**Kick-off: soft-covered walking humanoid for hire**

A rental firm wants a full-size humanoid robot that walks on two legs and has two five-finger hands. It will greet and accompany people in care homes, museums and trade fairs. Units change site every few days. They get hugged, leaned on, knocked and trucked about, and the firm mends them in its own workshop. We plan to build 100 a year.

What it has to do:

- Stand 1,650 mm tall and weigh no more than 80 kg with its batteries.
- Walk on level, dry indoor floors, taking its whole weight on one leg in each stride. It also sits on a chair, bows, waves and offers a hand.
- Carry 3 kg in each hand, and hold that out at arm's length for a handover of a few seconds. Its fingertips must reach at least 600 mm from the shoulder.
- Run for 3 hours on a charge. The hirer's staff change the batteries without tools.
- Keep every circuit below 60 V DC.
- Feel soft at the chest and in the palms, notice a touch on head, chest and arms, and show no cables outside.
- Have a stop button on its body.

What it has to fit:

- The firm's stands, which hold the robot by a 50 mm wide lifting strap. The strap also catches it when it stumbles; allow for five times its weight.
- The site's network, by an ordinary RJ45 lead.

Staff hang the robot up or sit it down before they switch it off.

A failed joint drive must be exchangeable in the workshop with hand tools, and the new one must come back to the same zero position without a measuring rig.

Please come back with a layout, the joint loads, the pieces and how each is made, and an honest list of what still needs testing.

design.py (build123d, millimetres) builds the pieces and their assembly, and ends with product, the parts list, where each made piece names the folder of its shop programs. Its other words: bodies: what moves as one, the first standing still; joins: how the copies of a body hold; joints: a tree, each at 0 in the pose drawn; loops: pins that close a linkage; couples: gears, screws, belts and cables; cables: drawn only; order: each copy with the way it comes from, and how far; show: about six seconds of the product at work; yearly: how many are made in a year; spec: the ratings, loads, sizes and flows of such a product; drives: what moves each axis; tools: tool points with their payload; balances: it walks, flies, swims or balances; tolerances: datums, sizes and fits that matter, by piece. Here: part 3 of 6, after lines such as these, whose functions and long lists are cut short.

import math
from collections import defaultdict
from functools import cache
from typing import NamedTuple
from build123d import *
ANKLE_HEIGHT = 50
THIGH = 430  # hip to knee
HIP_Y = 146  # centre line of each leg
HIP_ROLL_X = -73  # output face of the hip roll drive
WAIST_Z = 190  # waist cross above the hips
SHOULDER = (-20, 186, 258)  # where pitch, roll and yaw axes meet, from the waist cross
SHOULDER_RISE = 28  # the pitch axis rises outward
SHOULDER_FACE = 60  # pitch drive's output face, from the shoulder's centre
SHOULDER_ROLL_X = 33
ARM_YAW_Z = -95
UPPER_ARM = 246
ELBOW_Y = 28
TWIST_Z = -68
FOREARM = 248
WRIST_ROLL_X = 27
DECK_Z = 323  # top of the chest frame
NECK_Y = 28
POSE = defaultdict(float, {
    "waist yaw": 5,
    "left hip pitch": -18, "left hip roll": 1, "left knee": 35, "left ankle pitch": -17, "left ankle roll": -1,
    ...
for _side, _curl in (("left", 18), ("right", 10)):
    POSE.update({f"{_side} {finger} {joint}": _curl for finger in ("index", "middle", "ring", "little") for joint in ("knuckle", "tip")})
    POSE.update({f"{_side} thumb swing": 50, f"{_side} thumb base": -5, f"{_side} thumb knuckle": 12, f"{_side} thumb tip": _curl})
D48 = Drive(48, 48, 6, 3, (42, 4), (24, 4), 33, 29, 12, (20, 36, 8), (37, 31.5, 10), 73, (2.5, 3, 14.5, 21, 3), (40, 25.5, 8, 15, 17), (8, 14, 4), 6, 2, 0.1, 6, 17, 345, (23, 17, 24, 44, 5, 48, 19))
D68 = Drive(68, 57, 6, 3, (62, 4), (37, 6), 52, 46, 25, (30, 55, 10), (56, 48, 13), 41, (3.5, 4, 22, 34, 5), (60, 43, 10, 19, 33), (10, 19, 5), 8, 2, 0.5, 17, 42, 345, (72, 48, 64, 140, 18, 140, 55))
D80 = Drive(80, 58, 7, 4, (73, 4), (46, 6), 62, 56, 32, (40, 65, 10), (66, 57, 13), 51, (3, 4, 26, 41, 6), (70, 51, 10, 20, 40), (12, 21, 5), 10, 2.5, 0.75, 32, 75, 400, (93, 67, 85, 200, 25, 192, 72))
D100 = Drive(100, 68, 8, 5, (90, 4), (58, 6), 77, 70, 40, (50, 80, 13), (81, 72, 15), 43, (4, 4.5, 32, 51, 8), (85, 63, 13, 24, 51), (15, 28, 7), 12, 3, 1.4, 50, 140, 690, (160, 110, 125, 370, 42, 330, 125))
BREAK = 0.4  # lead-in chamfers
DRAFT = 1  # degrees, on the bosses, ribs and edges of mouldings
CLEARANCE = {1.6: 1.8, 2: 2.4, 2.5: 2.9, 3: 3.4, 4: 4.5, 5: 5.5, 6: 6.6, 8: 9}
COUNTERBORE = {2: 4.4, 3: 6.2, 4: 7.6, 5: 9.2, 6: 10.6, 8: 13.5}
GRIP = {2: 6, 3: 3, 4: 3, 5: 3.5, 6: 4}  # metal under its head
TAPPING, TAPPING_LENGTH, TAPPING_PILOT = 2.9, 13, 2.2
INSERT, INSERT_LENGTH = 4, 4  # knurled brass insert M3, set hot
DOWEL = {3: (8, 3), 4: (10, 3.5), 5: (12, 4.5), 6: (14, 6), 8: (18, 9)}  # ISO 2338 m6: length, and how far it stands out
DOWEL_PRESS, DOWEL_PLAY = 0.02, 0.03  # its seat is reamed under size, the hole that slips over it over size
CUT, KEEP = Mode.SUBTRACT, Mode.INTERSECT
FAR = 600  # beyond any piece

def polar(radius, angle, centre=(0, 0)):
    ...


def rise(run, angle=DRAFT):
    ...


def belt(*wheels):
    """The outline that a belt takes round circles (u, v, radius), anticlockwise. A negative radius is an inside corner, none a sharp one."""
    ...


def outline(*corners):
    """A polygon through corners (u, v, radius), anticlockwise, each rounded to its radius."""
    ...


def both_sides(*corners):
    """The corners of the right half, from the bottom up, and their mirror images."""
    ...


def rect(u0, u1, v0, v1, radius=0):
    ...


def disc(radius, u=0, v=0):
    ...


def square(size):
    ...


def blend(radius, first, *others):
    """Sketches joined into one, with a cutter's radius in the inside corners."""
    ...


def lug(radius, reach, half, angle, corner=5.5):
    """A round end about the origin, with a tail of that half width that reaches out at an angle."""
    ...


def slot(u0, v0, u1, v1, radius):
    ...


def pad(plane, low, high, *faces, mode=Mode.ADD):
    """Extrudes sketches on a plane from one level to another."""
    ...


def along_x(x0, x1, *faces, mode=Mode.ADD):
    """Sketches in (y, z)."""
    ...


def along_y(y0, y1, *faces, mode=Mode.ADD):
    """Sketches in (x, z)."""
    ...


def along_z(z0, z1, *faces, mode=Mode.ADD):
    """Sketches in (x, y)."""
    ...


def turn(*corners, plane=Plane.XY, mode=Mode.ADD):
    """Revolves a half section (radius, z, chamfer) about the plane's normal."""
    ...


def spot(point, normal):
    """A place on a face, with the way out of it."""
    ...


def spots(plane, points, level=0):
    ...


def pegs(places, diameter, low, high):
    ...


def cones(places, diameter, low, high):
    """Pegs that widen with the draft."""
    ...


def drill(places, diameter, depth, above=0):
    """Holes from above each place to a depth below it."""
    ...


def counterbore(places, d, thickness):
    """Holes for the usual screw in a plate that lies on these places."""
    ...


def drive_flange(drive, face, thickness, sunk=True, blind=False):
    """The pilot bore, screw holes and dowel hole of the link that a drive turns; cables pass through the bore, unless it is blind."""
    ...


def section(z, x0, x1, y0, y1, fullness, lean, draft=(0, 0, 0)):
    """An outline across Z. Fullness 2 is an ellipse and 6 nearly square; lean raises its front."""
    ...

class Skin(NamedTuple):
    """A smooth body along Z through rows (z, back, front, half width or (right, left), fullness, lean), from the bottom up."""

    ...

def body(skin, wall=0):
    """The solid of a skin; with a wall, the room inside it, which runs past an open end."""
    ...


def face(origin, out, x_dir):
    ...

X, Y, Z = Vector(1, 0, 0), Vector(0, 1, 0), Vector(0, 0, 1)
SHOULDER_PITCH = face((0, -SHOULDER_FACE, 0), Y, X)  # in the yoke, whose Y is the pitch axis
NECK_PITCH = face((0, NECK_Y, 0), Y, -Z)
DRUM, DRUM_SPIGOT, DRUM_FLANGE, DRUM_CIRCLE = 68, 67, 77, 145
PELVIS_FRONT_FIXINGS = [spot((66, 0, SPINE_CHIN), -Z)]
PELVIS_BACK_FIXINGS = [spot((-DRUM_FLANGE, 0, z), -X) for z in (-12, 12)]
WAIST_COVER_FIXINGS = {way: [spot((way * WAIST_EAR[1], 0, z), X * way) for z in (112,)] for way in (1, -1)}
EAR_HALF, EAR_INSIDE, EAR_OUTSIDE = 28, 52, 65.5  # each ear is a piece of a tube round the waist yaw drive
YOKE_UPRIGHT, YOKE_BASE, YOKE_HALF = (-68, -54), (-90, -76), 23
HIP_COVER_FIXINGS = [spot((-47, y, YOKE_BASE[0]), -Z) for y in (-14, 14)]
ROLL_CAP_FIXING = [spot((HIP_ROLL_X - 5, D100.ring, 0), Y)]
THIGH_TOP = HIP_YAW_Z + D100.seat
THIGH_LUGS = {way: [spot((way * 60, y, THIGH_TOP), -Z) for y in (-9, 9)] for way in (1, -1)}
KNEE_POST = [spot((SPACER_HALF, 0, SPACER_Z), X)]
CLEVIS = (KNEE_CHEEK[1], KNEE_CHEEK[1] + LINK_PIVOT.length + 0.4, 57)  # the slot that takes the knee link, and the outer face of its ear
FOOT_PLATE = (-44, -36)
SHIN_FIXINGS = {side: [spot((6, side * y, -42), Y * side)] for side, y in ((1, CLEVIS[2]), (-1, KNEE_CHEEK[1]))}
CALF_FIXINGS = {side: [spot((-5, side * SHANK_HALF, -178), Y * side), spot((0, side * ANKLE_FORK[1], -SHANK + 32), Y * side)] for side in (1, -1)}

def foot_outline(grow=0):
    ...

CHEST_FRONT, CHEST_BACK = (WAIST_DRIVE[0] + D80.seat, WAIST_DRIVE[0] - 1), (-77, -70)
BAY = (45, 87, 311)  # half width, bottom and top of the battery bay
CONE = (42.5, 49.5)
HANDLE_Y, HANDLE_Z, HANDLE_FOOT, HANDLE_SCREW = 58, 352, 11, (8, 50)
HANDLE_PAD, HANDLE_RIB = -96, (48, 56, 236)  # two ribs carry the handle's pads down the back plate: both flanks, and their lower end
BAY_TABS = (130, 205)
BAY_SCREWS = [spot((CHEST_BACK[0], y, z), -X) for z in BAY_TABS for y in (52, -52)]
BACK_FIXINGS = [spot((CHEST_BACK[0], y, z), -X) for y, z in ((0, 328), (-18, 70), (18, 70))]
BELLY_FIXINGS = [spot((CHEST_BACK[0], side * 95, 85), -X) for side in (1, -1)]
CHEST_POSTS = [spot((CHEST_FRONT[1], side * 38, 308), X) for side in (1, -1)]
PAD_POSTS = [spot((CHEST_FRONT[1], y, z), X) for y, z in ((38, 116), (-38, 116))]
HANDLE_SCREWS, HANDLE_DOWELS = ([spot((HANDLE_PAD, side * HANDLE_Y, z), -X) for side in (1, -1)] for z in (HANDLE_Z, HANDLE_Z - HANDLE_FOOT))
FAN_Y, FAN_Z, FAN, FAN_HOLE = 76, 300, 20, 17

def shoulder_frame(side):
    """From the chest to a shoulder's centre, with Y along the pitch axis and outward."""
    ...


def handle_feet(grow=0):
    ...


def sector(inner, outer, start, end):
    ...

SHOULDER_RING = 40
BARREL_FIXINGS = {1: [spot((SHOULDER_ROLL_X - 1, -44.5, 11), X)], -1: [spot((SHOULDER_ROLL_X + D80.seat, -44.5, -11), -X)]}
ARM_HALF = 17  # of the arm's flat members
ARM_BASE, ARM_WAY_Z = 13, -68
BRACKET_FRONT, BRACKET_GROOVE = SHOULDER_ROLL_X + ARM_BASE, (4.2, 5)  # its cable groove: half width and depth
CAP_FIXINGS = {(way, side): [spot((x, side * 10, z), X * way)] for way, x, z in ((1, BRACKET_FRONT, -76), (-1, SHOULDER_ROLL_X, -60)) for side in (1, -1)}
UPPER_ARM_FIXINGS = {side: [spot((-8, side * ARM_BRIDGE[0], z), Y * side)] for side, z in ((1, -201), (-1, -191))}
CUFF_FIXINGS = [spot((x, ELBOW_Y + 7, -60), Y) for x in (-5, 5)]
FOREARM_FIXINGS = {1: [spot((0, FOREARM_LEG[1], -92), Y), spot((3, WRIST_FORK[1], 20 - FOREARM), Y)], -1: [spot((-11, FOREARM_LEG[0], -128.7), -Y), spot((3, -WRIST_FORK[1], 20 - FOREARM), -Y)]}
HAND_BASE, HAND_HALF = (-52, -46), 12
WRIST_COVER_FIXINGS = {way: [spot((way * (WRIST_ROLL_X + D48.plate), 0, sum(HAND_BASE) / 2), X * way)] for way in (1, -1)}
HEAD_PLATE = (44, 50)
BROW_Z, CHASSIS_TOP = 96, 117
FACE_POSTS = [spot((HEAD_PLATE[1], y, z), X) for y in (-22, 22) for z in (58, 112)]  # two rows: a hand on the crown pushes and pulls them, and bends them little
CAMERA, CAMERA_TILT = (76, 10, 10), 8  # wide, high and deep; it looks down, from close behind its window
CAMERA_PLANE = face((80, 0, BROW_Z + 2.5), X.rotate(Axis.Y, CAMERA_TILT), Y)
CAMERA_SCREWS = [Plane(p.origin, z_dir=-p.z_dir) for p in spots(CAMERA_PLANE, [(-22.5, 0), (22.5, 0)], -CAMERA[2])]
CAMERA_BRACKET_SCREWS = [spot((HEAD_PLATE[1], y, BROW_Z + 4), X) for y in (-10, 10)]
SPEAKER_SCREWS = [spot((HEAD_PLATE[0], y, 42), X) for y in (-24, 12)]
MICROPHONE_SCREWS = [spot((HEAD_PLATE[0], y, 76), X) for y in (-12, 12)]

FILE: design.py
def make_head_chassis():
    back, front = HEAD_PLATE
    with BuildPart() as chassis:
        along_y(NECK_Y, NECK_Y + D48.plate, belt((0, 0, D48.disc), (front, 30), (front, CHASSIS_TOP), (back - 4, CHASSIS_TOP)))
        along_x(back, front, outline((-34, 30, 6), (NECK_Y, 30), (NECK_Y, CHASSIS_TOP), (-34, CHASSIS_TOP, 6)))
        drive_flange(D48, NECK_PITCH, D48.plate)
        drill(FACE_POSTS + CAMERA_BRACKET_SCREWS, CLEARANCE[3], front - back)
        along_x(back, front, slot(-8, 60, 8, 60, 3.5), mode=CUT)  # cable way
        drill(SPEAKER_SCREWS + MICROPHONE_SCREWS, CLEARANCE[3], 0, front - back)
    return chassis.part


def make_camera_bracket():
    (_, high, deep), (x, y, z) = CAMERA, CAMERA_BRACKET_SCREWS[1].origin
    with BuildPart() as bracket:
        along_x(x, CAMERA_PLANE.origin.X - deep - 1.5, rect(-y - 4, y + 4, z - 4, z + 4, 3))
        pad(CAMERA_PLANE, -deep - GRIP[3], -deep, rect(-27, 27, -high / 2, high / 2, 3))
        along_z(0, FAR, rect(x + 3, x + 13, 4 - y, y - 4, 2), mode=CUT)  # air
        drill(CAMERA_SCREWS, CLEARANCE[3], 0, GRIP[3])
        drill(CAMERA_BRACKET_SCREWS, TAPPING_PILOT, 0, TAPPING_LENGTH - 2)
    return bracket.part


# ================================================================ covers
# The breast is padded with foam and the palms with silicone; the other covers are shells with a soft-touch coat
# Touch foils in breast, crown, upper arms and forearms sense 31 zones through the covers
# The large shells that draw one way are moulded; small ones, and those that wrap round with undercuts, are sintered
WALL = 2.4
SEAM = 0.6
BOND = 0.15  # for epoxy, round what is set in a sintered piece
LAND = 0.15  # on the edge of a moulded cover, from one face to the parting line
BOSS, POST, SOCKET = 9.4, 7.6, 6.4
KNEE_STANDOFF, PAD_STANDOFF, SEAM_STANDOFF = 40, 60, 15
FOIL, TAPE = 0.5, 0.1  # a touch foil, and the adhesive under it

HEAD_SKIN = Skin(((-52, -57, 66, 56, 2.2), (-35, -73, 85, 76, 2.2), (-10, -85, 97, 89, 2.35), (25, -90, 103, 96, 2.55), (60, -86, 99, 95, 2.95), (90, -77, 90, 93, 3.3),
                  (110, -68, 73, 91, 3.6), (120, -62, 52, 89, 3.9), (130, -54, 12, 86, 4)), top=(0, "flat"), sections=20)
TORSO_SKIN = Skin(((-27, -116.5, 112.5, 136, 3.4), (20, -118, 114.5, 138, 3.4), (60, -118, 116, 139, 3.4), (110, -118, 117, 139, 3.4), (135, -118, 118, 128, 3.5), (151, -118, 118, 107, 3.6),
                   (170, -118, 119, 96, 3.6), (195, -118, 119, 93, 3.6), (230, -118, 119, 98, 3.5), (265, -118, 118, 112, 3.3), (295, -117, 117, 124, 3, -0.05),
                   (325, -116, 116, 127, 2.8, -0.12), (355, -113, 113, 122, 2.6, -0.2), (392, -108, 110, 113, 2.4, -0.26)), (26, "edge"), (13, "edge"), 32)
PELVIS_SKIN = Skin(((-81, -46, 46, 65, 3), (-76, -54, 56, 74, 3), (-64, -66, 73, 85, 3), (-48, -77, 89, 94, 3), (-20, -85, 102, 98, 3), (15, -86, 102, 98, 3), (45, -81, 90, 97, 3), (68, -74, 76, 90, 2.8),
                    (84, -69, 69, 72, 2.1)), (0, "flat"), sections=18)
HIP_SKIN = Skin(((-97.5, -74, 80, 73, 2.6), (-60, -74, 78, (-66, 69), 2.7), (-36, -74, 75, (-59, 64), 2.8, -0.08), (0, -72, 71, (-52, 58), 2.9, -0.2)), top=(20, "edge"), sections=16)
THIGH_SKIN = Skin(((-432, -44, 54, 52, 3), (-400, -52, 62, 59, 3), (-370, -60, 68, 63, 3), (-320, -72, 76, 69, 3), (-256, -80, 81, 74, 3), (-190, -79, 82, 75, 2.9),
                   (-140, -77, 81, 75, 2.75), (-98.5, -74, 80, 73, 2.6)), sections=10)
SHANK_SKIN = Skin(((-452, -30, 27, 40, 3), (-400, -39, 34, 43, 3), (-330, -53, 43, 47, 3), (-260, -61, 51, 52, 3.1), (-186, -64, 57, 56, 3.3), (-110, -63, 60, 60, 3.3),
                   (-40, -61, 61, 63, 3.2), (10, -60, 62, 64, 3.1), (58, -56, 58, 59, 3)), sections=12)
SOLE_TOP = 20 - ANKLE_HEIGHT
SHOE_ROWS = ((-92, 66, 49, 0.02), (-20, 56, 49, 0), (15, 52, 48, 0), (75, 46, 59, 0), (112, 40, 60, 0), (182, 35, 58, -0.02))  # x, height over the sole, half width, lean
SHOE_SKIN = Skin(tuple((x, SOLE_TOP - high, SOLE_TOP + high, half, 2.8, lean) for x, high, half, lean in SHOE_ROWS), (38, "dome"), (56, "dome"), 24)
SHOE_WALL = 3.5
TOE_BUMPER = (128, 13, 0.8)  # where it begins, how high it is and how far it stands out
SHOE_PLANE = Plane((0, 0, 0), x_dir=Z, z_dir=X)
SHOULDER_SKIN = Skin(((-94.5, -52, 52, 51, 2.2), (-60, -56, 54, (-52, 54), 2.4), (-20, -60, 56, (-52, 57), 2.8), (56, -59, 55, (-50, 57), 2.8)), top=(36, "edge"))
UPPER_ARM_SKIN = Skin(((-UPPER_ARM - 48, -48, 48, 48, 2.6), (-205, -49, 49, 49, 2.4), (-150, -51, 51, 50, 2.3), (-95.5, -52, 52, 51, 2.2)), (48, "barrel"), sections=20)
CUFF_SKIN = Skin(((-72, -49, 49, 48, 2.2), (-45, -50, 50, 49.5, 2.2), (-10, -52, 52, 51, 2.2)), sections=5)
FOREARM_SKIN = Skin(((-FOREARM - 15, -44, 44, 47, 3.2), (-200, -48, 48, 48, 2.7), (-135, -49, 49, 48, 2.3), (-72.6, -49, 49, 48, 2.2)), sections=7)
WRIST_SKIN = Skin(((-62, -39, 39, 26, 2.8), (-45, -44, 44, 31, 3), (-15, -47, 47, 32, 3.2), (38, -47, 47, 31, 3.2)), top=(24, "edge"), sections=12)

HEAD_SPLIT, TORSO_SPLIT, THIGH_SPLIT = -40, SHOULDER[0], -8
BOWL_CENTRE, BOWL = (1, 0, 423), 106.5  # the collar's hollow
EYE_Y, EYE_Z, EYE_SIZE = 52.5, 25, 31
BROW_PLANE = Plane((89.5, 0, BROW_Z + 1), x_dir=Y, z_dir=X.rotate(Axis.Y, -32))  # the flat pane leans back with the brow
BROW_WINDOW, PANE = slot(-30.5, -1, 30.5, -1, 11.5), 2
SOUND_HOLES = [(44, side * 44) for side in (1, -1)]  # in the brow, over the microphones
CROWN_Z, CROWN_FOIL = HEAD_SKIN.rows[-1][0] - WALL, rect(-36, 0, -60, 60, 10)
HEAD_SCREWS = [spot((HEAD_SPLIT, side * 60, -12), -X) for side in (1, -1)]
COLLAR_SCREWS = [spot((TORSO_SPLIT - 12, side * 110, 368), Y * side) for side in (1, -1)]  # close the collar's seam
SERVICE_Z, BUTTON_Z, BUTTON_PITCH = 353, 25, 32
VENT_Y, VENT_Z, VENT_RADIUS = 88, (289, 337), 11
HATCH_X = -151  # the battery bay stands out of the back
LATCH_Z, LATCH_BODY = (247, 151), (18.7, 15.2)  # its half width and half height
GAUGE_Z = 199


@cache
def shell(skin):
    with BuildPart() as hollow:
        add(body(skin))
        add(body(skin, WALL), mode=CUT)
    return hollow.part


def bosses(skin, places, diameter):
    """Pillars from the frame out to the inside of a cover."""
    add([(peg & body(skin, WALL / 2)).solids()[0] for peg in cones(places, diameter, 0, 160)])


def rib(skin, corner, opposite):
    """A block between two corners, trimmed to the inside of a cover."""
    low, high = (Vector(*map(pick, Vector(corner), Vector(opposite))) for pick in (min, max))
    add(Solid.make_box(*(high - low), Plane(low)) & body(skin, WALL / 2))


def astride(side, half_width):
    """Both faces of a rib that lies beside a frame, and keeps a cover from turning on its screw."""
    return sorted((side * (half_width + 0.2), side * (half_width + 2.2)))


def wells(skin, places):
    """For M3 screws from outside into the frame."""
    bosses(skin, places, BOSS)
    drill(places, CLEARANCE[3], 0, GRIP[3])
    add(cones(places, COUNTERBORE[3], GRIP[3], 160), mode=CUT)


def posts(skin, places):
    """For tapping screws that come from inside, where no screw head shows."""
    bosses(skin, places, POST)
    drill(places, TAPPING_PILOT, 0, TAPPING_LENGTH - 2)


def sockets(skin, places, standoff):
    """Bosses for the studs of standoffs, cored down to the wall."""
    pins = (Solid.make_cone(TAPPING_PILOT / 2 + 0.1, TAPPING_PILOT / 2 - 0.2, 25, place.offset(standoff)) for place in places)
    tubes = (cone - pin for cone, pin in zip(cones(places, SOCKET, standoff, 160), pins))
    add([(tube & body(skin, WALL / 2)).solids()[0] for tube in tubes])


def half(way, axis, at=0):
    """Keeps what lies on one side of a seam."""
    (along_x if axis == X else along_y)(*sorted((at + way * SEAM / 2, way * FAR)), rect(-FAR, FAR, -FAR, FAR), mode=KEEP)


def grown(face, by):
    return Face(face.outer_wire().offset_2d(by))


def make_touch_foil(skin, plane, window):
    """Lines a cover, where a window on a plane meets it."""
    with BuildPart() as foil:
        add(body(skin, WALL + TAPE))
        pad(plane, 0, FAR, window, mode=KEEP)
        add(body(skin, WALL + TAPE + FOIL), mode=CUT)
    return foil.part


# ---------------------------------------------------------------- head
def eye_plane(side):
    """The eyes look a little outward, square to the face."""
    return Plane((94.5, side * EYE_Y, EYE_Z), x_dir=Z, z_dir=(*polar(1, side * 18), 0))


def camera_outline(grow=0):
    wide, high, _ = CAMERA
    return slot((high - wide) / 2, 0, (wide - high) / 2, 0, high / 2 + grow)


def make_face_shell():
    with BuildPart() as brow:
        add(body(HEAD_SKIN, -1.2))
        along_x(30, FAR, outline((-59, 68, 16), (59, 68, 16), (54, 124, 8), (-54, 124, 8)), mode=KEEP)
        add(body(HEAD_SKIN, WALL / 2), mode=CUT)
    with BuildPart() as part:
        add(shell(HEAD_SKIN))
        half(1, X, HEAD_SPLIT)
        add(brow.part)
        extrude(BROW_PLANE.offset(0.5) * grown(BROW_WINDOW, 2), amount=7.5, dir=-BROW_PLANE.z_dir, taper=-35)  # raised rim
        pad(BROW_PLANE, -PANE, 10, BROW_WINDOW, mode=CUT)
        pad(BROW_PLANE, -12, 0, grown(BROW_WINDOW, -1.2), mode=CUT)
        pad(CAMERA_PLANE, -CAMERA[2], 1, camera_outline(0.8), mode=CUT)
        along_z(CHASSIS_TOP, FAR, *(disc(1.2, *place) for place in SOUND_HOLES), mode=CUT)
        for side in (1, -1):
            pad(eye_plane(side), -10, -1.6, disc(EYE_SIZE / 2 + 3))
            pad(eye_plane(side), -10, 10, disc(EYE_SIZE / 2), mode=CUT)
        posts(HEAD_SKIN, FACE_POSTS)
        for place in HEAD_SCREWS:  # lugs for the rear shell
            rib(HEAD_SKIN, place.origin + Vector(0, -math.copysign(5, place.origin.Y), -4), (HEAD_SPLIT + 12, math.copysign(100, place.origin.Y), place.origin.Z + 4))
        drill(HEAD_SCREWS, TAPPING_PILOT, 12)
    return part.part


def make_rear_head_shell():
    with BuildPart() as part:
        add(shell(HEAD_SKIN))
        half(-1, X, HEAD_SPLIT)
        along_x(-FAR, HEAD_SPLIT, *(slot(12 * k, 84, 12 * k, 96, 2.1) for k in range(-2, 3)), mode=CUT)  # vents
        wells(HEAD_SKIN, HEAD_SCREWS)
    return part.part


def make_brow_window():
    """Cast acrylic, clear to the camera's colours and to its infrared."""
    with BuildPart() as pane:
        along_z(-PANE, 0, grown(BROW_WINDOW, -BOND))
    return pane.part


def make_head_foil():
    with BuildPart() as foil:
        along_z(CROWN_Z - FOIL, CROWN_Z, CROWN_FOIL)
    return foil.part


def make_eye_lens():
    r = EYE_SIZE / 2 - BOND
    with BuildPart() as lens:
        along_z(-3, 2, disc(r))
        add(Pos(0, 0, -60) * Rot(90, 0, 0) * Solid.make_sphere(62), mode=KEEP)
    return lens.part


# ---------------------------------------------------------------- torso
def torso_skin(way):
    """The front or the back half; its floor rises away from the seam."""
    floor, *rows = TORSO_SKIN.rows
    return TORSO_SKIN._replace(rows=((*floor, rise(way, 1)), *rows)).drafted(X * way, TORSO_SPLIT, 1 + way)


def waist_opening(way):
    return belt((18, 0, 84), (TORSO_SPLIT - 2, 85), (TORSO_SPLIT - 2, -85)) if way > 0 else disc(84)


@cache
def torso_shell(way):
    with BuildPart() as room:
        add(body(torso_skin(way), WALL))
        add(Pos(BOWL_CENTRE) * Rot(0, 0, 100) * Solid.make_sphere(BOWL + WALL), mode=CUT)
    with BuildPart() as hollow:
        add(body(torso_skin(way)))
        add(room.part, mode=CUT)
        add(Pos(BOWL_CENTRE) * Rot(0, 0, 100) * Solid.make_sphere(BOWL), mode=CUT)
        along_z(DECK_Z - 12, BOWL_CENTRE[2], disc(52), mode=CUT)  # the neck
        along_z(-60, -15, waist_opening(way), mode=CUT)
        for side in (1, -1):
            turn((0, 0), (CONE[0] + 1.5, 0), (CONE[1] + 1.5, -56), (CONE[1] + 1.5, -78), (0, -78), plane=Plane(shoulder_frame(side) * SHOULDER_PITCH.location), mode=CUT)
    return hollow.part


PAD_TOP, STRIP_TOP, BELLY_TOP = 288, 304, 143


def pad_outline(top=PAD_TOP):
    """Seen from the front: narrow over the breast, then out round the belly."""
    return outline(*both_sides((200, -100), (200, BELLY_TOP), (78, BELLY_TOP, 36), (58, 200, 150), (46, top, 26)))


def belly_outline():
    """Seen from the back: up both flanks, and under the battery hatch."""
    return outline(*both_sides((200, -100), (200, BELLY_TOP + 6), (80, BELLY_TOP + 6, 22), (72, 53, 26)))


def make_chest_pad():
    with BuildPart() as part:
        add(torso_shell(1))
        along_x(TORSO_SPLIT + SEAM / 2, FAR, pad_outline(), mode=KEEP)
        sockets(torso_skin(1), PAD_POSTS, PAD_STANDOFF)
    return part.part


PADDING, PADDING_BOTTOM = (6, 4), -12  # thick in front and on the flanks
CHEST_FOIL = rect(-75, 75, 5, 95, 12)


def make_chest_padding():
    """Self-skinning foam, bonded on the chest pad."""
    front, flank = PADDING
    outside = torso_skin(1)._replace(rows=tuple((z, x0, x1 + front - flank, *rest) for z, x0, x1, *rest in torso_skin(1).rows))
    with BuildPart() as part:
        add(body(outside, -flank))
        along_x(TORSO_SPLIT + SEAM / 2, FAR, grown(pad_outline(), -SEAM) & rect(-FAR, FAR, PADDING_BOTTOM, FAR), mode=KEEP)
        add(body(torso_skin(1), -TAPE), mode=CUT)
    return part.part


def strip_outline():
    return (outline(*both_sides((53, 250), (48, STRIP_TOP, 34))) - grown(pad_outline(), SEAM)).faces().sort_by(SortBy.AREA)[-1] & rect(-FAR, FAR, 272, FAR)


def make_light_strip():
    with BuildPart() as part:
        add(torso_shell(1))
        along_x(0, FAR, grown(strip_outline().face(), -BOND), mode=KEEP)
    return part.part


def make_chest_cover():
    with BuildPart() as part:
        add(torso_shell(1))
        half(1, X, TORSO_SPLIT)
        along_x(TORSO_SPLIT, FAR, grown(pad_outline(), SEAM), mode=CUT)
        along_x(0, FAR, strip_outline(), mode=CUT)
        posts(torso_skin(1), CHEST_POSTS)
        for post in CHEST_POSTS:  # rests for the top of the chest pad
            add(Solid.make_box(40, 5, 40, Plane((96, post.origin.Y - 2.5, post.origin.Z - 40))) & body(torso_skin(1), WALL + 0.5))
        for screw in COLLAR_SCREWS:  # tongues under the back cover
            (x, y, z), inner = screw.origin, screw.offset(-12).origin.Y
            rib(torso_skin(1), (TORSO_SPLIT + SEAM, inner, z - 4), (TORSO_SPLIT + 10, 2 * y, z + 4))
            along_z(z - 4, z + 4, rect(x - 5, TORSO_SPLIT + 2, *sorted((inner, y))))
        drill(COLLAR_SCREWS, TAPPING_PILOT, 12)
    return part.part


SERVICE_PANEL = rect(-44, 44, SERVICE_Z - 13, SERVICE_Z + 13, 8)
BUTTON_PANEL = rect(-53, 53, BUTTON_Z - 20, BUTTON_Z + 20, 9)
SERVICE_X, BUTTON_X, BUTTON_RIM = -113, -119, 5.5


def panel_frame(window, face_x, depth):
    """A rim in a cover, with a rebate that a flat panel is bonded in."""
    along_x(face_x + 0.5, face_x + depth, grown(window, 2.4))
    along_x(-FAR, face_x + 2.5, window, mode=CUT)
    along_x(-FAR, face_x + depth, grown(window, -2), mode=CUT)


def make_back_cover():
    with BuildPart() as surround:  # a rounded rim about the battery bay
        along_x(HATCH_X, -111, grown(rect(-BAY[0], BAY[0], BAY[1], BAY[2], 5), 3.2))
        fillet(surround.edges().group_by(Axis.X)[0], 2)
    with BuildPart() as part:
        add(torso_shell(-1))
        half(-1, X, TORSO_SPLIT)
        add(surround.part)
        along_x(-FAR, TORSO_SPLIT, grown(belly_outline(), SEAM), mode=CUT)
        along_z(DECK_Z - 12, 378, disc(93, BOWL_CENTRE[0]), mode=CUT)
        duct, floor = belt((VENT_Y, VENT_Z[0], VENT_RADIUS + 2), (VENT_Y, VENT_Z[1], VENT_RADIUS + 2), (FAN_Y, FAN_Z, FAN_HOLE + 2.4)), CHEST_BACK[0] - 0.3
        for side, walls in ((1, duct), (-1, duct.mirror(Plane.YZ))):  # a duct from each fan to its vent
            hollow = Solid.extrude(Plane.YZ.offset(floor - 1.6) * grown(walls, -1.6), -X * 60)
            add((Solid.extrude(Plane.YZ.offset(floor) * walls, -X * 60) - hollow) & body(torso_skin(-1), WALL / 2))
            along_x(floor - 1.6, floor, disc(FAN_HOLE, side * FAN_Y, FAN_Z), mode=CUT)
            along_x(-FAR, floor - 1.6, slot(side * VENT_Y, VENT_Z[0], side * VENT_Y, VENT_Z[1], VENT_RADIUS), mode=CUT)
        along_x(-FAR, CHEST_BACK[0], rect(-BAY[0] - 0.7, BAY[0] + 0.7, BAY[1] - 0.7, BAY[2] + 0.7, 5.7), *handle_feet(0.3), mode=CUT)
        panel_frame(SERVICE_PANEL, SERVICE_X, 12)
        wells(torso_skin(-1), BACK_FIXINGS + COLLAR_SCREWS)
    return part.part


def make_belly_cover():
    with BuildPart() as part:
        add(torso_shell(-1))
        along_x(-FAR, TORSO_SPLIT - SEAM / 2, belly_outline(), mode=KEEP)
        panel_frame(BUTTON_PANEL, BUTTON_X, BUTTON_RIM)
        wells(torso_skin(-1), BELLY_FIXINGS)
    return part.part


def make_vent(side):
    """Its frame stands proud of the back cover. The fans blow out through it, and draw in at the waist."""
    with BuildPart() as part:
        add(body(torso_skin(-1), -1.5))
        along_x(-FAR, -60, slot(side * VENT_Y, VENT_Z[0], side * VENT_Y, VENT_Z[1], VENT_RADIUS - BOND), mode=KEEP)
        add(body(torso_skin(-1), WALL), mode=CUT)
        along_x(-FAR, -60, slot(side * VENT_Y, VENT_Z[0], side * VENT_Y, VENT_Z[1], 4.5), mode=CUT)
    return part.part


NETWORK_Y, SERVICE_Y = -30, 2


def make_service_panel():
    with BuildPart() as panel:
        along_x(SERVICE_X + 0.5, SERVICE_X + 2.5, grown(SERVICE_PANEL, -2 * BOND))
        along_x(-FAR, 0, rect(NETWORK_Y - 8.1, NETWORK_Y + 8.1, SERVICE_Z - 7.6, SERVICE_Z + 7.6), disc(4.2, SERVICE_Y, SERVICE_Z), mode=CUT)
    return panel.part


def make_button_panel():
    with BuildPart() as panel:
        along_x(BUTTON_X + 0.5, BUTTON_X + 2.5, grown(BUTTON_PANEL, -2 * BOND))
        along_x(BUTTON_X - 8.5, BUTTON_X + 1, *(disc(15.5, y, BUTTON_Z) - disc(13, y, BUTTON_Z) for y in (-BUTTON_PITCH, BUTTON_PITCH)))  # collars, so that a hug presses neither button
        fillet(panel.edges().group_by(Axis.X)[0], 1)
        along_x(-FAR, 0, *(disc(r, k * BUTTON_PITCH, BUTTON_Z) for k, r in ((-1, 9.7), (0, 8.2), (1, 9.7))), mode=CUT)
    return panel.part


HANDLE_X, HANDLE_GRIP = (-167, -149), 34  # 36 for the fingers behind the bar
HANDLE_BAR, HANDLE_ROUND, RUN_OUT = (HANDLE_Z + 19, HANDLE_Z + 35, 32), 4, 2  # the bar's underside, top and half length; the radius of its edges, and that to which the inner ones run out


def handle_runs():
    """The bar's two inner edges are rounded along these lines."""
    low, high, half = HANDLE_BAR
    return [[(HANDLE_X[1], side * (half - RUN_OUT), z) for side in (-1, 1)] for z in (low - RUN_OUT, high + RUN_OUT)]

def make_handle():
    """The robot is lifted and tethered by it."""
    (low, high, half), inner = HANDLE_BAR, HANDLE_X[1]
    bow = belt((-HANDLE_Y, HANDLE_Z, HANDLE_FOOT), (-half, low - 14, -14), (half, low - 14, -14), (HANDLE_Y, HANDLE_Z, HANDLE_FOOT), (36, high - 27, 27), (-36, high - 27, 27))
    with BuildPart() as coves:
        runs = [slot(*start[1:], *end[1:], RUN_OUT) for start, end in handle_runs()]
        along_x(inner - HANDLE_ROUND - 1, inner, *(grown(run, -0.02) for run in runs))
        along_x(inner, inner + 1, *(grown(run, HANDLE_ROUND + 1) for run in runs))
        fillet([edge for edge in coves.edges().group_by(Axis.X)[2] if any(run.is_inside((edge.center().Y, edge.center().Z)) for run in runs)], HANDLE_ROUND)
    with BuildPart() as handle:
        along_x(*HANDLE_X, bow)
        fillet(handle.edges().group_by(Axis.X)[0], HANDLE_ROUND)
        add(coves.part, mode=CUT)
        along_x(inner, HANDLE_PAD, *handle_feet(-0.5))
        add(pegs(HANDLE_DOWELS, 5 + DOWEL_PLAY, 0, DOWEL[5][1] + 1), mode=CUT)
        drill(HANDLE_SCREWS, CLEARANCE[HANDLE_SCREW[0]], 0, 100)
        add(pegs(HANDLE_SCREWS, COUNTERBORE[HANDLE_SCREW[0]], HANDLE_GRIP, 100), mode=CUT)
    return handle.part


BAY_WALL = 2
BAY_MOUTH = HATCH_X + 3
PACK = (-138, 27, 42.7, 108.6)  # back, front, half width, height
TONGUE = (BAY_MOUTH + 4.2, BAY_MOUTH + 7.2, 7, 1.8)  # of a latch: back, front, half width, and how deep it catches
TONGUE_WAY = (TONGUE[0] - 0.2, TONGUE[1] + 0.4, -TONGUE[2] - 0.6, TONGUE[2] + 0.6)
PACK_PLAY, PACK_HEADROOM = 0.8, 0.4  # behind the packs, whose plugs engage 8, and over them
PLUG_Z = 15  # the packs' plugs, above and below the shelf
BLADE_Y, BLADE_HOLE = 11, 3  # their power pins


def make_battery_bay():
    wide, low, high = BAY[0] - BAY_WALL, BAY[1] + BAY_WALL, BAY[2] - BAY_WALL
    with BuildPart() as bay:
        along_x(BAY_MOUTH, CHEST_FRONT[0] - 0.5, rect(-BAY[0], BAY[0], BAY[1], BAY[2], 5))
        along_x(CHEST_BACK[0] - 3, CHEST_BACK[0], *(slot(-52, z, 52, z, 6) for z in BAY_TABS))
        along_x(BAY_MOUTH, PACK[1], rect(-wide, wide, low, high, 3), mode=CUT)
        along_x(PACK[0], PACK[1], rect(-wide, wide, GAUGE_Z - BAY_WALL / 2, GAUGE_Z + BAY_WALL / 2))  # shelf
        along_x(PACK[1], FAR, *(rect(-18, 18, GAUGE_Z + z - 9, GAUGE_Z + z + 9, 3) for z in (-PLUG_Z, PLUG_Z)), mode=CUT)  # the packs' plugs
        along_y(-FAR, FAR, *(rect(-55, 10, GAUGE_Z + z - 28, GAUGE_Z + z + 28, 10) for z in (-55, 55)), mode=CUT)  # air
        along_z(0, FAR, rect(*TONGUE_WAY), mode=CUT)  # keepers of the latches
        drill(BAY_SCREWS, CLEARANCE[3], 0, 3)
    return bay.part


def make_hatch():
    wide, high = (size + 0.3 for size in LATCH_BODY)
    with BuildPart() as hatch:
        along_x(HATCH_X, BAY_MOUTH, rect(-BAY[0], BAY[0], BAY[1], BAY[2], 5))
        along_x(BAY_MOUTH, PACK[0] - PACK_PLAY, *(rect(*sorted((side * 40.7, side * 42.7)), BAY[1] + 5, BAY[2] - 5) for side in (1, -1)))  # ribs that locate it and hold the packs in
        ends = (BAY[1] + BAY_WALL + 0.3, BAY[2] - BAY_WALL - 0.3)
        along_x(BAY_MOUTH, PACK[0] - PACK_PLAY, rect(-11, 11, ends[0], ends[0] + 10), rect(-11, 11, ends[1] - 10, ends[1]))  # guides for the latches' tongues
        along_z(0, FAR, rect(*TONGUE_WAY), mode=CUT)
        along_x(-FAR, BAY_MOUTH, *(rect(-wide, wide, z - high, z + high, 3) for z in LATCH_Z), disc(7.3, 26, GAUGE_Z), *(disc(2.3, 8 - 10.5 * k, GAUGE_Z) for k in range(5)), mode=CUT)
        along_x(HATCH_X, HATCH_X + 1.5, rect(-28, 28, BAY[2] - 3, FAR, 1), rect(-28, 28, 0, BAY[1] + 4, 1), mode=CUT)  # nail notches
    return hatch.part


# ---------------------------------------------------------------- waist and pelvis
WAIST_RADIUS = 68.5
HIP_ROLL_RANGE = (-15, 60)
THIGH_ROOM = ((-140, -78, 83, -79, 79, 2.75, 0), (-98, -76, 82, -77.5, 77.5, 2.6, 0), (-60, -76, 80, -68, 68, 2.7, 0))


def make_waist_cover():
    low, high, r = 85, WAIST_Z - 15, WAIST_RADIUS
    with BuildPart() as part:
        turn((r - WALL, low), (r, low), (r, high, 1), (r - WALL, high))
        along_z(high - 35, high - 10, *(rect(EAR_INSIDE, r, *astride(side, EAR_HALF)) & disc(r - WALL / 2) for side in (1, -1)))  # ribs astride the fork's ear
        half(1, X)
        pad(WAIST_COVER_FIXINGS[1][0], 0, 3, disc(BOSS / 2))
        drill(WAIST_COVER_FIXINGS[1], CLEARANCE[3], 0, 10)
        add(pegs(WAIST_COVER_FIXINGS[1], COUNTERBORE[3], 2, 10), mode=CUT)
    return part.part


def make_pelvis_cover(way):
    with BuildPart() as room:
        add(Solid.make_loft([section(*row) for row in THIGH_ROOM]))
        along_x(-FAR, FAR, outline(*both_sides((90, -FAR), (90, -95), (68, -95), (38, -61))), mode=KEEP)
    with BuildPart() as part:
        add(shell(PELVIS_SKIN))
        half(way, X)
        along_y(-FAR, FAR, disc(DRUM + 1), mode=CUT)
        for side in (1, -1):  # its lower corners give way to the thighs, which swing in straight or bent as they stand
            hip = Pos(0, side * HIP_Y, 0) * Rot(0, POSE["left hip pitch"] * (way > 0), 0) * Rot(side * HIP_ROLL_RANGE[0], 0, 0)
            add(hip * room.part, mode=CUT)
        wells(PELVIS_SKIN, PELVIS_FRONT_FIXINGS if way > 0 else PELVIS_BACK_FIXINGS)
    return part.part


# ---------------------------------------------------------------- legs
@cache
def make_left_hip_cover():
    floor = YOKE_BASE[0]
    with BuildPart() as part:
        add(shell(HIP_SKIN))
        rib(HIP_SKIN, (-FAR, -FAR, floor - 2.5), (FAR, FAR, floor))
        along_z(-FAR, floor, disc(D100.disc + 1), sector(30, 50, -10, 10), mode=CUT)  # round the yoke's base and its tab
        along_z(floor + 40, FAR, rect(-FAR, 51, -FAR, 40, 25), mode=CUT)  # lets the yoke in with its tab
        along_x(-FAR, FAR, outline((-90, -93), (-64, -93, 8), (-39, -65, 30), (-24, 20), (-90, 20)), mode=CUT)  # scoop toward the pelvis
        along_x(-FAR, -62, disc(66), mode=CUT)  # round the roll drive
        along_x(-FAR, 0, rect(-FAR, -14, -62, FAR, 12), mode=CUT)
        drill(HIP_COVER_FIXINGS, CLEARANCE[3], 0, 2.5)
        along_y(D100.ring, FAR, slot(0, -FAR, 0, floor - 5, 1.8), mode=CUT)  # zero mark, at the seam
        lug_radius = math.hypot(THIGH_LUGS[1][0].origin.X, THIGH_LUGS[1][0].origin.Y)
        along_z(floor - 2.5, floor, *(disc(3.5, *polar(lug_radius, angle)) for angle in (-32, 145)), mode=CUT)  # a key reaches the thigh covers' screws as the leg is turned
    return part.part


def make_right_hip_cover():
    return mirrored(make_left_hip_cover())


ROLL_CAP = (-163, HIP_ROLL_X + D100.seat)


def roll_cap_body(wall):
    with BuildPart() as cup:
        add(cones([spot((ROLL_CAP[0], 0, 0), X)], D100.od + 2 * (WALL - wall), wall, ROLL_CAP[1] - ROLL_CAP[0]))
        fillet(cup.edges().sort_by(Axis.X)[0], 19 - wall)
    return cup.part


def roll_cap_vents():
    """In its end."""
    slots = (Plane.YZ.offset(ROLL_CAP[0] + WALL + 1) * slot(-run, z, run, z, 1.8) for z, run in ((-20, 16), (-10, 24), (0, 26), (10, 24), (20, 16)))
    return [extrude(one, amount=WALL + 2, dir=-X, taper=-2 * DRAFT, mode=Mode.PRIVATE) for one in slots]


def make_roll_cap():
    """Over the hip roll drive, behind the thigh."""
    with BuildPart() as part:
        add(roll_cap_body(0))
        along_y(D100.ring, D100.ring + 2, belt((ROLL_CAP[1] - 1, -4.2), (ROLL_CAP[1] + 4, 0, 4), (ROLL_CAP[1] - 1, 4.2)))
        add(roll_cap_body(WALL), mode=CUT)
        add(roll_cap_vents(), mode=CUT)
        drill(ROLL_CAP_FIXING, CLEARANCE[3], 0, 5)
    return part.part


KNEE_CHEEK_RADIUS, KNEE_CIRCLE, KNEE_NOSE = 57, 35, 34
KNEE_FOLD = 130
KNEE_CREASE, CREASE_DEPTH = (16, 70, 1.6), 0.6  # in the thigh, over the knee's gap: height above the knee, radius and width


def thigh_skin(way):
    return THIGH_SKIN.drafted(X * way, THIGH_SPLIT, 1.6 + 0.8 * way)


def knee_crease(grow=0):
    above, radius, wide = KNEE_CREASE
    half = KNEE_NOSE - 6 + grow
    arc = Pos(0, above + radius - THIGH) * ((disc(radius + wide + grow) - disc(radius - grow)) & rect(-half, half, -FAR, 0)).face()
    return Solid.extrude(Plane.YZ * arc, X * 100) - body(thigh_skin(1), CREASE_DEPTH + grow)


def make_thigh_cover(way):
    calf = Pos(0, 0, -THIGH) * Rot(0, KNEE_FOLD + 1, 0) * Solid.extrude(Face(section(-30, -66, 66, -65, 65, 3.3, 0)), (0, 0, -260))
    with BuildPart() as part:
        add(shell(thigh_skin(way)))
        half(way, X, THIGH_SPLIT)
        add(calf, mode=CUT)  # the calf folds into the back of the thigh
        for side in (1, -1):
            along_y(*sorted((side * KNEE_NOSE, side * FAR)), disc(KNEE_CHEEK_RADIUS + 2, 0, -THIGH), mode=CUT)
        along_y(-54, 54, rect(-FAR, -9, -FAR, -THIGH + 108, 10), mode=CUT)
        shelf = Plane.YZ.offset(way * 54) * rect(-14, 14, THIGH_TOP - INSERT_LENGTH - 0.2, THIGH_TOP - 0.2)  # hangs under the thigh's head
        add(extrude(shelf, amount=40, dir=X * way, taper=-DRAFT, mode=Mode.PRIVATE) & body(thigh_skin(way), WALL / 2))
        drill(THIGH_LUGS[way], INSERT, 0, 10)
        if way > 0:
            sockets(thigh_skin(way), KNEE_POST, KNEE_STANDOFF)
            add(knee_crease(), mode=CUT)
    return part.part


def shank_shell(skin):
    with BuildPart() as part:
        add(shell(skin))
        along_y(-FAR, FAR, blend(30, disc(KNEE_CHEEK_RADIUS), outline((-80, -FAR), (80, -FAR), (80, 12), (0, 12), (-80, -40))), mode=KEEP)
        along_x(0, FAR, rect(-KNEE_NOSE - 2, KNEE_NOSE + 2, 8, FAR, 10), mode=CUT)  # the gap over the knee
        along_x(-FAR, 0, rect(-53.5, 53.5, -112, FAR, 10), mode=CUT)  # the back of the knee
        along_y(-FAR, FAR, outline((-90, -255), (-90, -FAR), (90, -FAR), (90, -425), (26, -425, 10), (12, -441, 12), (-17, -441, 14), (-23, -400, 100), (-37, -310, 100), (-58, -262, 20)), mode=CUT)
        along_x(0, FAR, outline(*both_sides((40, -FAR), (36, -425, 20), (24, -390, 16))), mode=CUT)  # arch over the instep
    return part.part


def shin_region(grow):
    """The knee's cheeks, and the strip that runs down the shin."""
    with BuildPart() as region:
        along_y(-FAR, FAR, grown(outline((-100, -88), (100, -170), (100, 100), (-100, 100)), grow + 0.01))
        along_x(10, FAR, grown(outline(*both_sides((16, -318, 10), (24, -200, 150), (50, -120))), grow + 0.01))
    return region.part


def make_shin_cover():
    with BuildPart() as part:
        add(shank_shell(SHANK_SKIN))
        add(shin_region(0), mode=KEEP)
        along_x(-FAR, -31, rect(-CLEVIS[2] - 0.4, CLEVIS[2] + 0.4, -FAR, FAR), mode=CUT)  # goes on past the knee link's clevis
        add(Solid.extrude(Plane.XZ.offset(-80) * (disc(KNEE_CIRCLE + 1) - disc(KNEE_CIRCLE)), -Y * 160) - body(SHANK_SKIN, 0.6), mode=CUT)  # the ring on each cheek
        wells(SHANK_SKIN, SHIN_FIXINGS[1] + SHIN_FIXINGS[-1])
    return part.part


def make_calf_cover(side):
    with BuildPart() as part:
        add(shank_shell(SHANK_SKIN.drafted(Y * side)))
        add(shin_region(SEAM), mode=CUT)
        half(side, Y)
        wells(SHANK_SKIN.drafted(Y * side), CALF_FIXINGS[side])
    return part.part


def make_shoe_upper():
    start, high, proud = TOE_BUMPER
    with BuildPart() as part:
        add(SHOE_PLANE * body(SHOE_SKIN.drafted(X, SOLE_TOP), -proud))
        along_y(-FAR, FAR, outline((start, SOLE_TOP - 1), (FAR, SOLE_TOP - 1), (FAR, SOLE_TOP + high), (start + high, SOLE_TOP + high, 10)), mode=KEEP)
        add(SHOE_PLANE * body(SHOE_SKIN.drafted(X, SOLE_TOP)))
        add(SHOE_PLANE * body(SHOE_SKIN.drafted(X, SOLE_TOP), SHOE_WALL), mode=CUT)
        along_z(SOLE_TOP, FAR, rect(-FAR, FAR, -FAR, FAR), mode=KEEP)
        along_z(SOLE_TOP + 1, FAR, rect(-74, 64, -41, 41, 26), mode=CUT)
        along_y(-FAR, FAR, outline((-54, -10, 14), (28, -10, 30), (66, 40), (-76, 40)), mode=CUT)
    return part.part


def make_sole():
    with BuildPart() as part:
        add(SHOE_PLANE * body(SHOE_SKIN))
        along_z(-ANKLE_HEIGHT, SOLE_TOP, rect(-FAR, FAR, -FAR, FAR), mode=KEEP)
        extrude(Plane.XY.offset(FOOT_PLATE[0]) * foot_outline(0.1), amount=SOLE_TOP - FOOT_PLATE[0], dir=Z, taper=-3, mode=CUT)
    return part.part


# ---------------------------------------------------------------- arms
BARREL, BARREL_BACK = 44.5, -45
CAP_SEAM_SCREWS = {side: [spot((0, side * 48, 22), -X)] for side in (1, -1)}  # draw the top of a shoulder cap together
ELBOW_FOLD, CROOK = 125, 104
SHOULDER_ROLL_RANGE = (-15, 120)  # the drive's; inward the arm meets the trunk first


@cache
def barrel_body(wall):
    edge = D80.plate - SHOULDER_FACE + 0.5
    with BuildPart() as part:
        along_x(BARREL_BACK + wall, SHOULDER_ROLL_X + 2 - 1.5 * wall, belt((0, 0, BARREL - wall), (-70, 36 - wall), (-70, wall - 36)))
        fillet(part.edges().group_by(Axis.X)[0].filter_by(lambda e: e.center().Y > -69), 7 - wall)
        turn((0, edge - wall), (SHOULDER_RING - 0.5 - 1.5 * wall, edge - wall), (52 - wall, -38), (60 - wall, -20), (60 - wall, 50), (0, 50), plane=face((0, 0, 0), Y, Z), mode=KEEP)
    return part.part


def make_shoulder_barrel(way):
    """The divided cover round the roll drive, which swings in the shoulder cap."""
    with BuildPart() as part:
        add(barrel_body(0))
        add(barrel_body(2), mode=CUT)
        half(way, X)
        if way > 0:
            along_x(SHOULDER_ROLL_X - 1, FAR, outline((FAR, -FAR), (FAR, FAR), (-70, 50), (-48, 24), (-41, 12), (-41, -12), (-48, -24), (-70, -50)), mode=CUT)
            drill(BARREL_FIXINGS[1], CLEARANCE[3], 0, 10)
        else:
            add(pegs(BARREL_FIXINGS[-1], 8.6, 0, 80)[0] & barrel_body(1))
            counterbore(BARREL_FIXINGS[-1], 3, 80)
    return part.part


@cache
def make_left_shoulder_cap(way):
    down = [-90 - (90 - SHOULDER_RISE) - roll for roll in SHOULDER_ROLL_RANGE]  # the ring's way, as the arm sees it
    with BuildPart() as part:
        add(shell(SHOULDER_SKIN))
        rib(SHOULDER_SKIN, (-FAR, -22, ARM_YAW_Z + 2), (FAR, 22, ARM_YAW_Z + 4.5))  # saddle round the bracket's base
        along_z(ARM_YAW_Z, ARM_YAW_Z + ARM_BASE, lug(D68.disc + 0.2, BRACKET_FRONT + 0.2, ARM_HALF + 0.2, 0), mode=CUT)
        half(way, X)
        along_x(BARREL_BACK - 2, 42, outline((0, 0), *(polar(150, down[1] + (down[0] - down[1]) * k / 4) for k in range(5))), mode=CUT)
        for angle, radius in zip(down, (45, 42.5)):
            pad(spot((0, 0, 0), (0, *polar(1, angle))), 0, 150, disc(radius), mode=CUT)
        add(Rot(down[1] - 180, 0, 0) * barrel_body(-1.2), mode=CUT)
        wells(SHOULDER_SKIN, CAP_FIXINGS[way, 1] + CAP_SEAM_SCREWS[1] * (way < 0))
        if way > 0:
            posts(SHOULDER_SKIN, [spot(CAP_SEAM_SCREWS[1][0].origin, X)])
    return part.part


def make_right_shoulder_cap(way):
    return mirrored(make_left_shoulder_cap(way))


@cache
def upper_arm_shell():
    crook = [spot((0, 0, -UPPER_ARM), Vector(0, 0, -1).rotate(Axis.Y, -ELBOW_FOLD))]  # the hollow that the cuff folds into
    with BuildPart() as room:
        add(body(UPPER_ARM_SKIN, WALL))
        add(pegs(crook, CROOK + 2 * WALL, 50 - WALL, 200), mode=CUT)
    with BuildPart() as part:
        add(body(UPPER_ARM_SKIN))
        add(room.part, mode=CUT)
        add(pegs(crook, CROOK, 50, 200), mode=CUT)
        along_y(-30, 36, Pos(0, -UPPER_ARM) * outline((-80, -12), (-80, -80), (80, -80), (80, 70), (18, 38), (0, 0)), mode=CUT)
    return part.part


def make_upper_arm_cover(side):
    with BuildPart() as part:
        add(upper_arm_shell())
        half(side, Y)
        for way in (1, -1):  # ribs that rest on the yaw drive
            rib(UPPER_ARM_SKIN, (way * 16.5, side * 20, ARM_YAW_Z - 45), (way * 19, side * FAR, ARM_YAW_Z - 15))
        along_z(ARM_YAW_Z - 45, ARM_YAW_Z - 15, disc(D68.od / 2 + 0.2), mode=CUT)
        wells(UPPER_ARM_SKIN, UPPER_ARM_FIXINGS[side])
    return part.part


def make_elbow_cap():
    """A sleeve on the elbow drive, seen in the gap of the upper arm; z = 0 is that drive's output face."""
    bore, outside = D68.od / 2 + BOND, D68.od / 2 + 4
    with BuildPart() as cap:
        turn((bore, D68.seat), (outside, D68.seat, 1), (outside, D68.seat - 50, 2.5), (bore, D68.seat - 50))
    return cap.part


def make_elbow_cuff():
    with BuildPart() as part:
        add(shell(CUFF_SKIN))
        along_y(-FAR, FAR, outline((-80, -18), (0, -58, 56), (80, -52), (80, 60), (-80, 60)), disc(51), mode=CUT)
        rib(CUFF_SKIN, (-FAR, -FAR, TWIST_Z + 2), (FAR, FAR, TWIST_Z + 4))  # a floor round the bracket's base closes the forearm
        along_z(TWIST_Z, TWIST_Z + D48.plate, lug(D48.disc + 0.3, ELBOW_Y + 7.3, D48.disc + 0.3, 90), mode=CUT)
        along_x(-FAR, 0, disc(1.8, 4.5, -48), disc(1.8, -4.5, -48), rect(-0.6, 0.6, -FAR, -66), mode=CUT)  # two drain holes and the zero mark
        wells(CUFF_SKIN, CUFF_FIXINGS)
    return part.part


SEAM_SCREWS = [spot((x, -SEAM / 2, z), -Y) for x, z in ((-38, -86), (38, -86), (-38, -186))]  # draw the forearm's two halves together
SEAM_POSTS = [spot(p.origin, Y) for p in SEAM_SCREWS]
SIDEWAYS = face((0, 0, 0), Y, -X)
UPPER_ARM_FOIL, FOREARM_FOIL = rect(-24, 24, -163, -143, 5), rect(-25, 25, -186, -140, 5)


def make_forearm_cover(side):
    with BuildPart() as part:
        add(shell(FOREARM_SKIN.drafted(Y * side)))
        half(side, Y)
        along_y(-FAR, FAR, Pos(0, -FOREARM) * outline(*both_sides((15, -14, 14), (24, 52, 12), (80, 52), (80, FAR))), mode=KEEP)
        wells(FOREARM_SKIN.drafted(Y * side), FOREARM_FIXINGS[side] + SEAM_SCREWS * (side < 0))
        if side > 0:
            sockets(FOREARM_SKIN.drafted(Y), SEAM_POSTS, SEAM_STANDOFF)
    return part.part


WRIST_DISC = 16


def make_gimbal_cover():
    """A sleeve on the wrist roll drive, seen between the wrist covers; it is slotted for the gimbal's arms."""
    with BuildPart() as part:
        along_x(-22, WRIST_ROLL_X + D48.seat - 0.3, rect(-27, 27, -29, 29, 22) - disc(D48.od / 2 + BOND))
        along_y(0, FAR, rect(-FAR, FAR, -7.3, 7.3), mode=CUT)
        along_y(-FAR, 0, slot(0, 0, FAR, 0, 7.3), mode=CUT)
    return part.part


def make_wrist_cover():
    with BuildPart() as part:
        add(shell(WRIST_SKIN))
        half(1, X)
        for side in (1, -1):  # ribs astride the hand's bracket
            low, high = astride(side, HAND_HALF)
            rib(WRIST_SKIN, (WRIST_ROLL_X + 2, low, HAND_BASE[0]), (FAR, high, -30))
        turn((0, 40), (WRIST_DISC + 4, 40), (WRIST_DISC, 47.4), (0, 47.4), plane=Plane.YZ)  # the flat disc on the roll axis
        add(Solid.make_cylinder(WRIST_DISC + 5, 10, Plane.YZ.offset(39)) & body(WRIST_SKIN, WALL), mode=CUT)
        along_x(0, FAR, disc(1.4, 0, WRIST_DISC - 3), mode=CUT)
        along_y(-FAR, FAR, rect(-34, 34, -39.5, FAR, 20), mode=CUT)
        wells(WRIST_SKIN, WRIST_COVER_FIXINGS[1])
    return part.part


# ================================================================ hands
# Each finger joint is a bought servo, screwed into the link before it; a metal cheek with a square shaft carries its torque to the link after it; its clutch slips in a knock
SERVO, SERVO_NOSE = (11, 12, 24), 7  # width along its axis, thickness, reach behind its axis; radius round its last gear
SERVO_SCREW, SERVO_SCREW_AT, SERVO_GRIP = (1.6, 4), 14, 1.3
SERVO_HUB, SQUARE_SHAFT, SQUARE_PLAY = 9, 5, 0.08
FINGER_SCREW, FINGER_PILOT = (2.2, 6.5), 1.6
CHEEK_TAIL, TAIL_SCREWS = (4.6, 6.2, 8), (3.8, -11.1, 2.7)  # the drive cheek's tail: its underside, the screws' seat and its face; their place, and the metal round it
FLEX_X, FLEX_ROOM, FLEX_LOOP = -3.3, 2.3, 4.6  # the 3 mm flex from servo to servo: its plane, and the half width of the loop's chamber and its half length less 1
FINGER_ROUND, FORK_GAP = 7.5, 11.6
FINGER_X = {"index": 27, "middle": 9, "ring": -9, "little": -27}
KNUCKLE_Z = -150
PHALANX, FINGERTIP, METACARPAL = 38, 32, 46
ROOT_GAP = FINGER_ROUND + 1  # from a joint's axis to the links on either side
THUMB = (40, -7, -77)  # swing axis of the left thumb
THUMB_ROOT = (22, -12)  # from there to its first bending axis: out and down
PALM_SKIN = Skin(((KNUCKLE_Z + ROOT_GAP, -38, 38, (-11, 13), 4), (-120, -39, 39, (-15, 22), 3.4), (-90, -38, 38, (-18, 24), 3.2), (-66, -35, 35, (-19, 22), 3), (HAND_BASE[0], -32, 32, 17, 3)), sections=8)
FINGER_SKIN = Skin(((ROOT_GAP - PHALANX, -8.3, 8.3, 8.4, 3.6), (-18, -8.3, 8.3, 9, 3.4), (-ROOT_GAP + 0.5, -8.3, 8.3, 8.4, 3.6)), sections=4)
TIP_SKIN = Skin(((-FINGERTIP, -7.4, 7.4, (-5, 7), 2.6), (-16, -8, 8, (-7.4, 7.8), 3), (-ROOT_GAP + 0.5, -8.3, 8.3, 8, 3.6)), (8, "dome"), sections=10)
THUMB_SKIN = Skin(((ROOT_GAP - METACARPAL, -11, 11, 10, 3.4), (-27, -14, 14, 13, 3), (-17, -14, 14, 13, 3), (-ROOT_GAP + 0.5, -12, 12, 8.4, 3.4)), sections=7)
PALM_WINDOW = rect(-27, 14, -122, -64, 8)
HAND_BOARD = (-24, 11, -117, -70)
HAND_BOARD_SCREWS = [spot((sum(HAND_BOARD[:2]) / 2, 8, z), -Y) for z in (-86, -109)]
PALM_PAD_Y, PALM_PAD_PRESS = -11, 0.04


def servo_screw(plane, way=1):
    """On the wall of a servo's pocket."""
    return spots(Plane(plane.origin, x_dir=plane.z_dir, z_dir=plane.y_dir * way), [(SERVO_SCREW_AT, 0)], SERVO[1] / 2 + BOND)[0]


def make_servo_case():
    """The joint's axis is X; the motor lies up Z."""
    wide, thick, reach = SERVO
    with BuildPart() as case:
        along_x(-wide / 2, wide / 2, disc(SERVO_NOSE), rect(-thick / 2, thick / 2, 0, reach))
        along_x(-wide, wide, disc(SERVO_HUB / 2 + 0.03), mode=CUT)
        drill([servo_screw(Plane.XY)], SERVO_SCREW[0], thick + BOND)
    return case.part


def make_servo_hub():
    with BuildPart() as hub:
        along_x(-SERVO[0] / 2 - 0.05, SERVO[0] / 2 + 0.05, disc(SERVO_HUB / 2) - square(SQUARE_SHAFT))
    return hub.part


def cheek_outline():
    return belt((-6, -ROOT_GAP - 2), (6, -ROOT_GAP - 2), (0, 0, FINGER_ROUND))


def across(plane):
    """For sketches along a joint's axis, which is the plane's X."""
    return Plane(plane.origin, x_dir=plane.y_dir, z_dir=plane.x_dir)


def tail_screws(plane=Plane.XY):
    y, z, _ = TAIL_SCREWS
    return spots(across(plane), [(y, z), (-y, z)], CHEEK_TAIL[1])


def make_drive_cheek():
    """Axle and lever in one. At the servo's peak its shaft bears 46 MPa, and its tail, bonded and screwed in the link, 5 MPa."""
    (under, seat, outside), (y, z, round_it) = CHEEK_TAIL, TAIL_SCREWS
    with BuildPart() as cheek:
        along_x(under, outside, belt((-y, z, round_it), (y, z, round_it), (0, 0, FINGER_ROUND)))
        along_x(under, FORK_GAP / 2, rect(-FAR, FAR, z + round_it + 0.4, FAR), mode=CUT)
        along_x(-outside, FORK_GAP / 2, grown(square(SQUARE_SHAFT - SQUARE_PLAY - 2 * BREAK), BREAK))
        drill(tail_screws(), CLEARANCE[2], seat - under)
        drill(tail_screws(), COUNTERBORE[2], 0, outside - seat)
    return cheek.part


def fork(plane=Plane.XY):
    """The link's own cheek, in which the square shaft's end is bonded, and across from it the step that takes the drive cheek."""
    (under, _, outside), (_, z, round_it) = CHEEK_TAIL, TAIL_SCREWS
    pad(across(plane), -outside, -FORK_GAP / 2, cheek_outline() - square(SQUARE_SHAFT + 2 * BOND))
    pad(across(plane), under, FAR, rect(-FAR, FAR, z - round_it - 0.2, 0), mode=CUT)
    drill(tail_screws(plane), FINGER_PILOT, FINGER_SCREW[1] + 1)


def flex_chamber(plane, end):
    """From a link's root to the next servo; the flex lies in it in an S, which opens and closes with the joint."""
    pad(plane, -end, -SERVO_NOSE, rect(FLEX_X - FLEX_ROOM, FLEX_X + FLEX_ROOM, -FLEX_LOOP - 1, FLEX_LOOP + 1), mode=CUT)
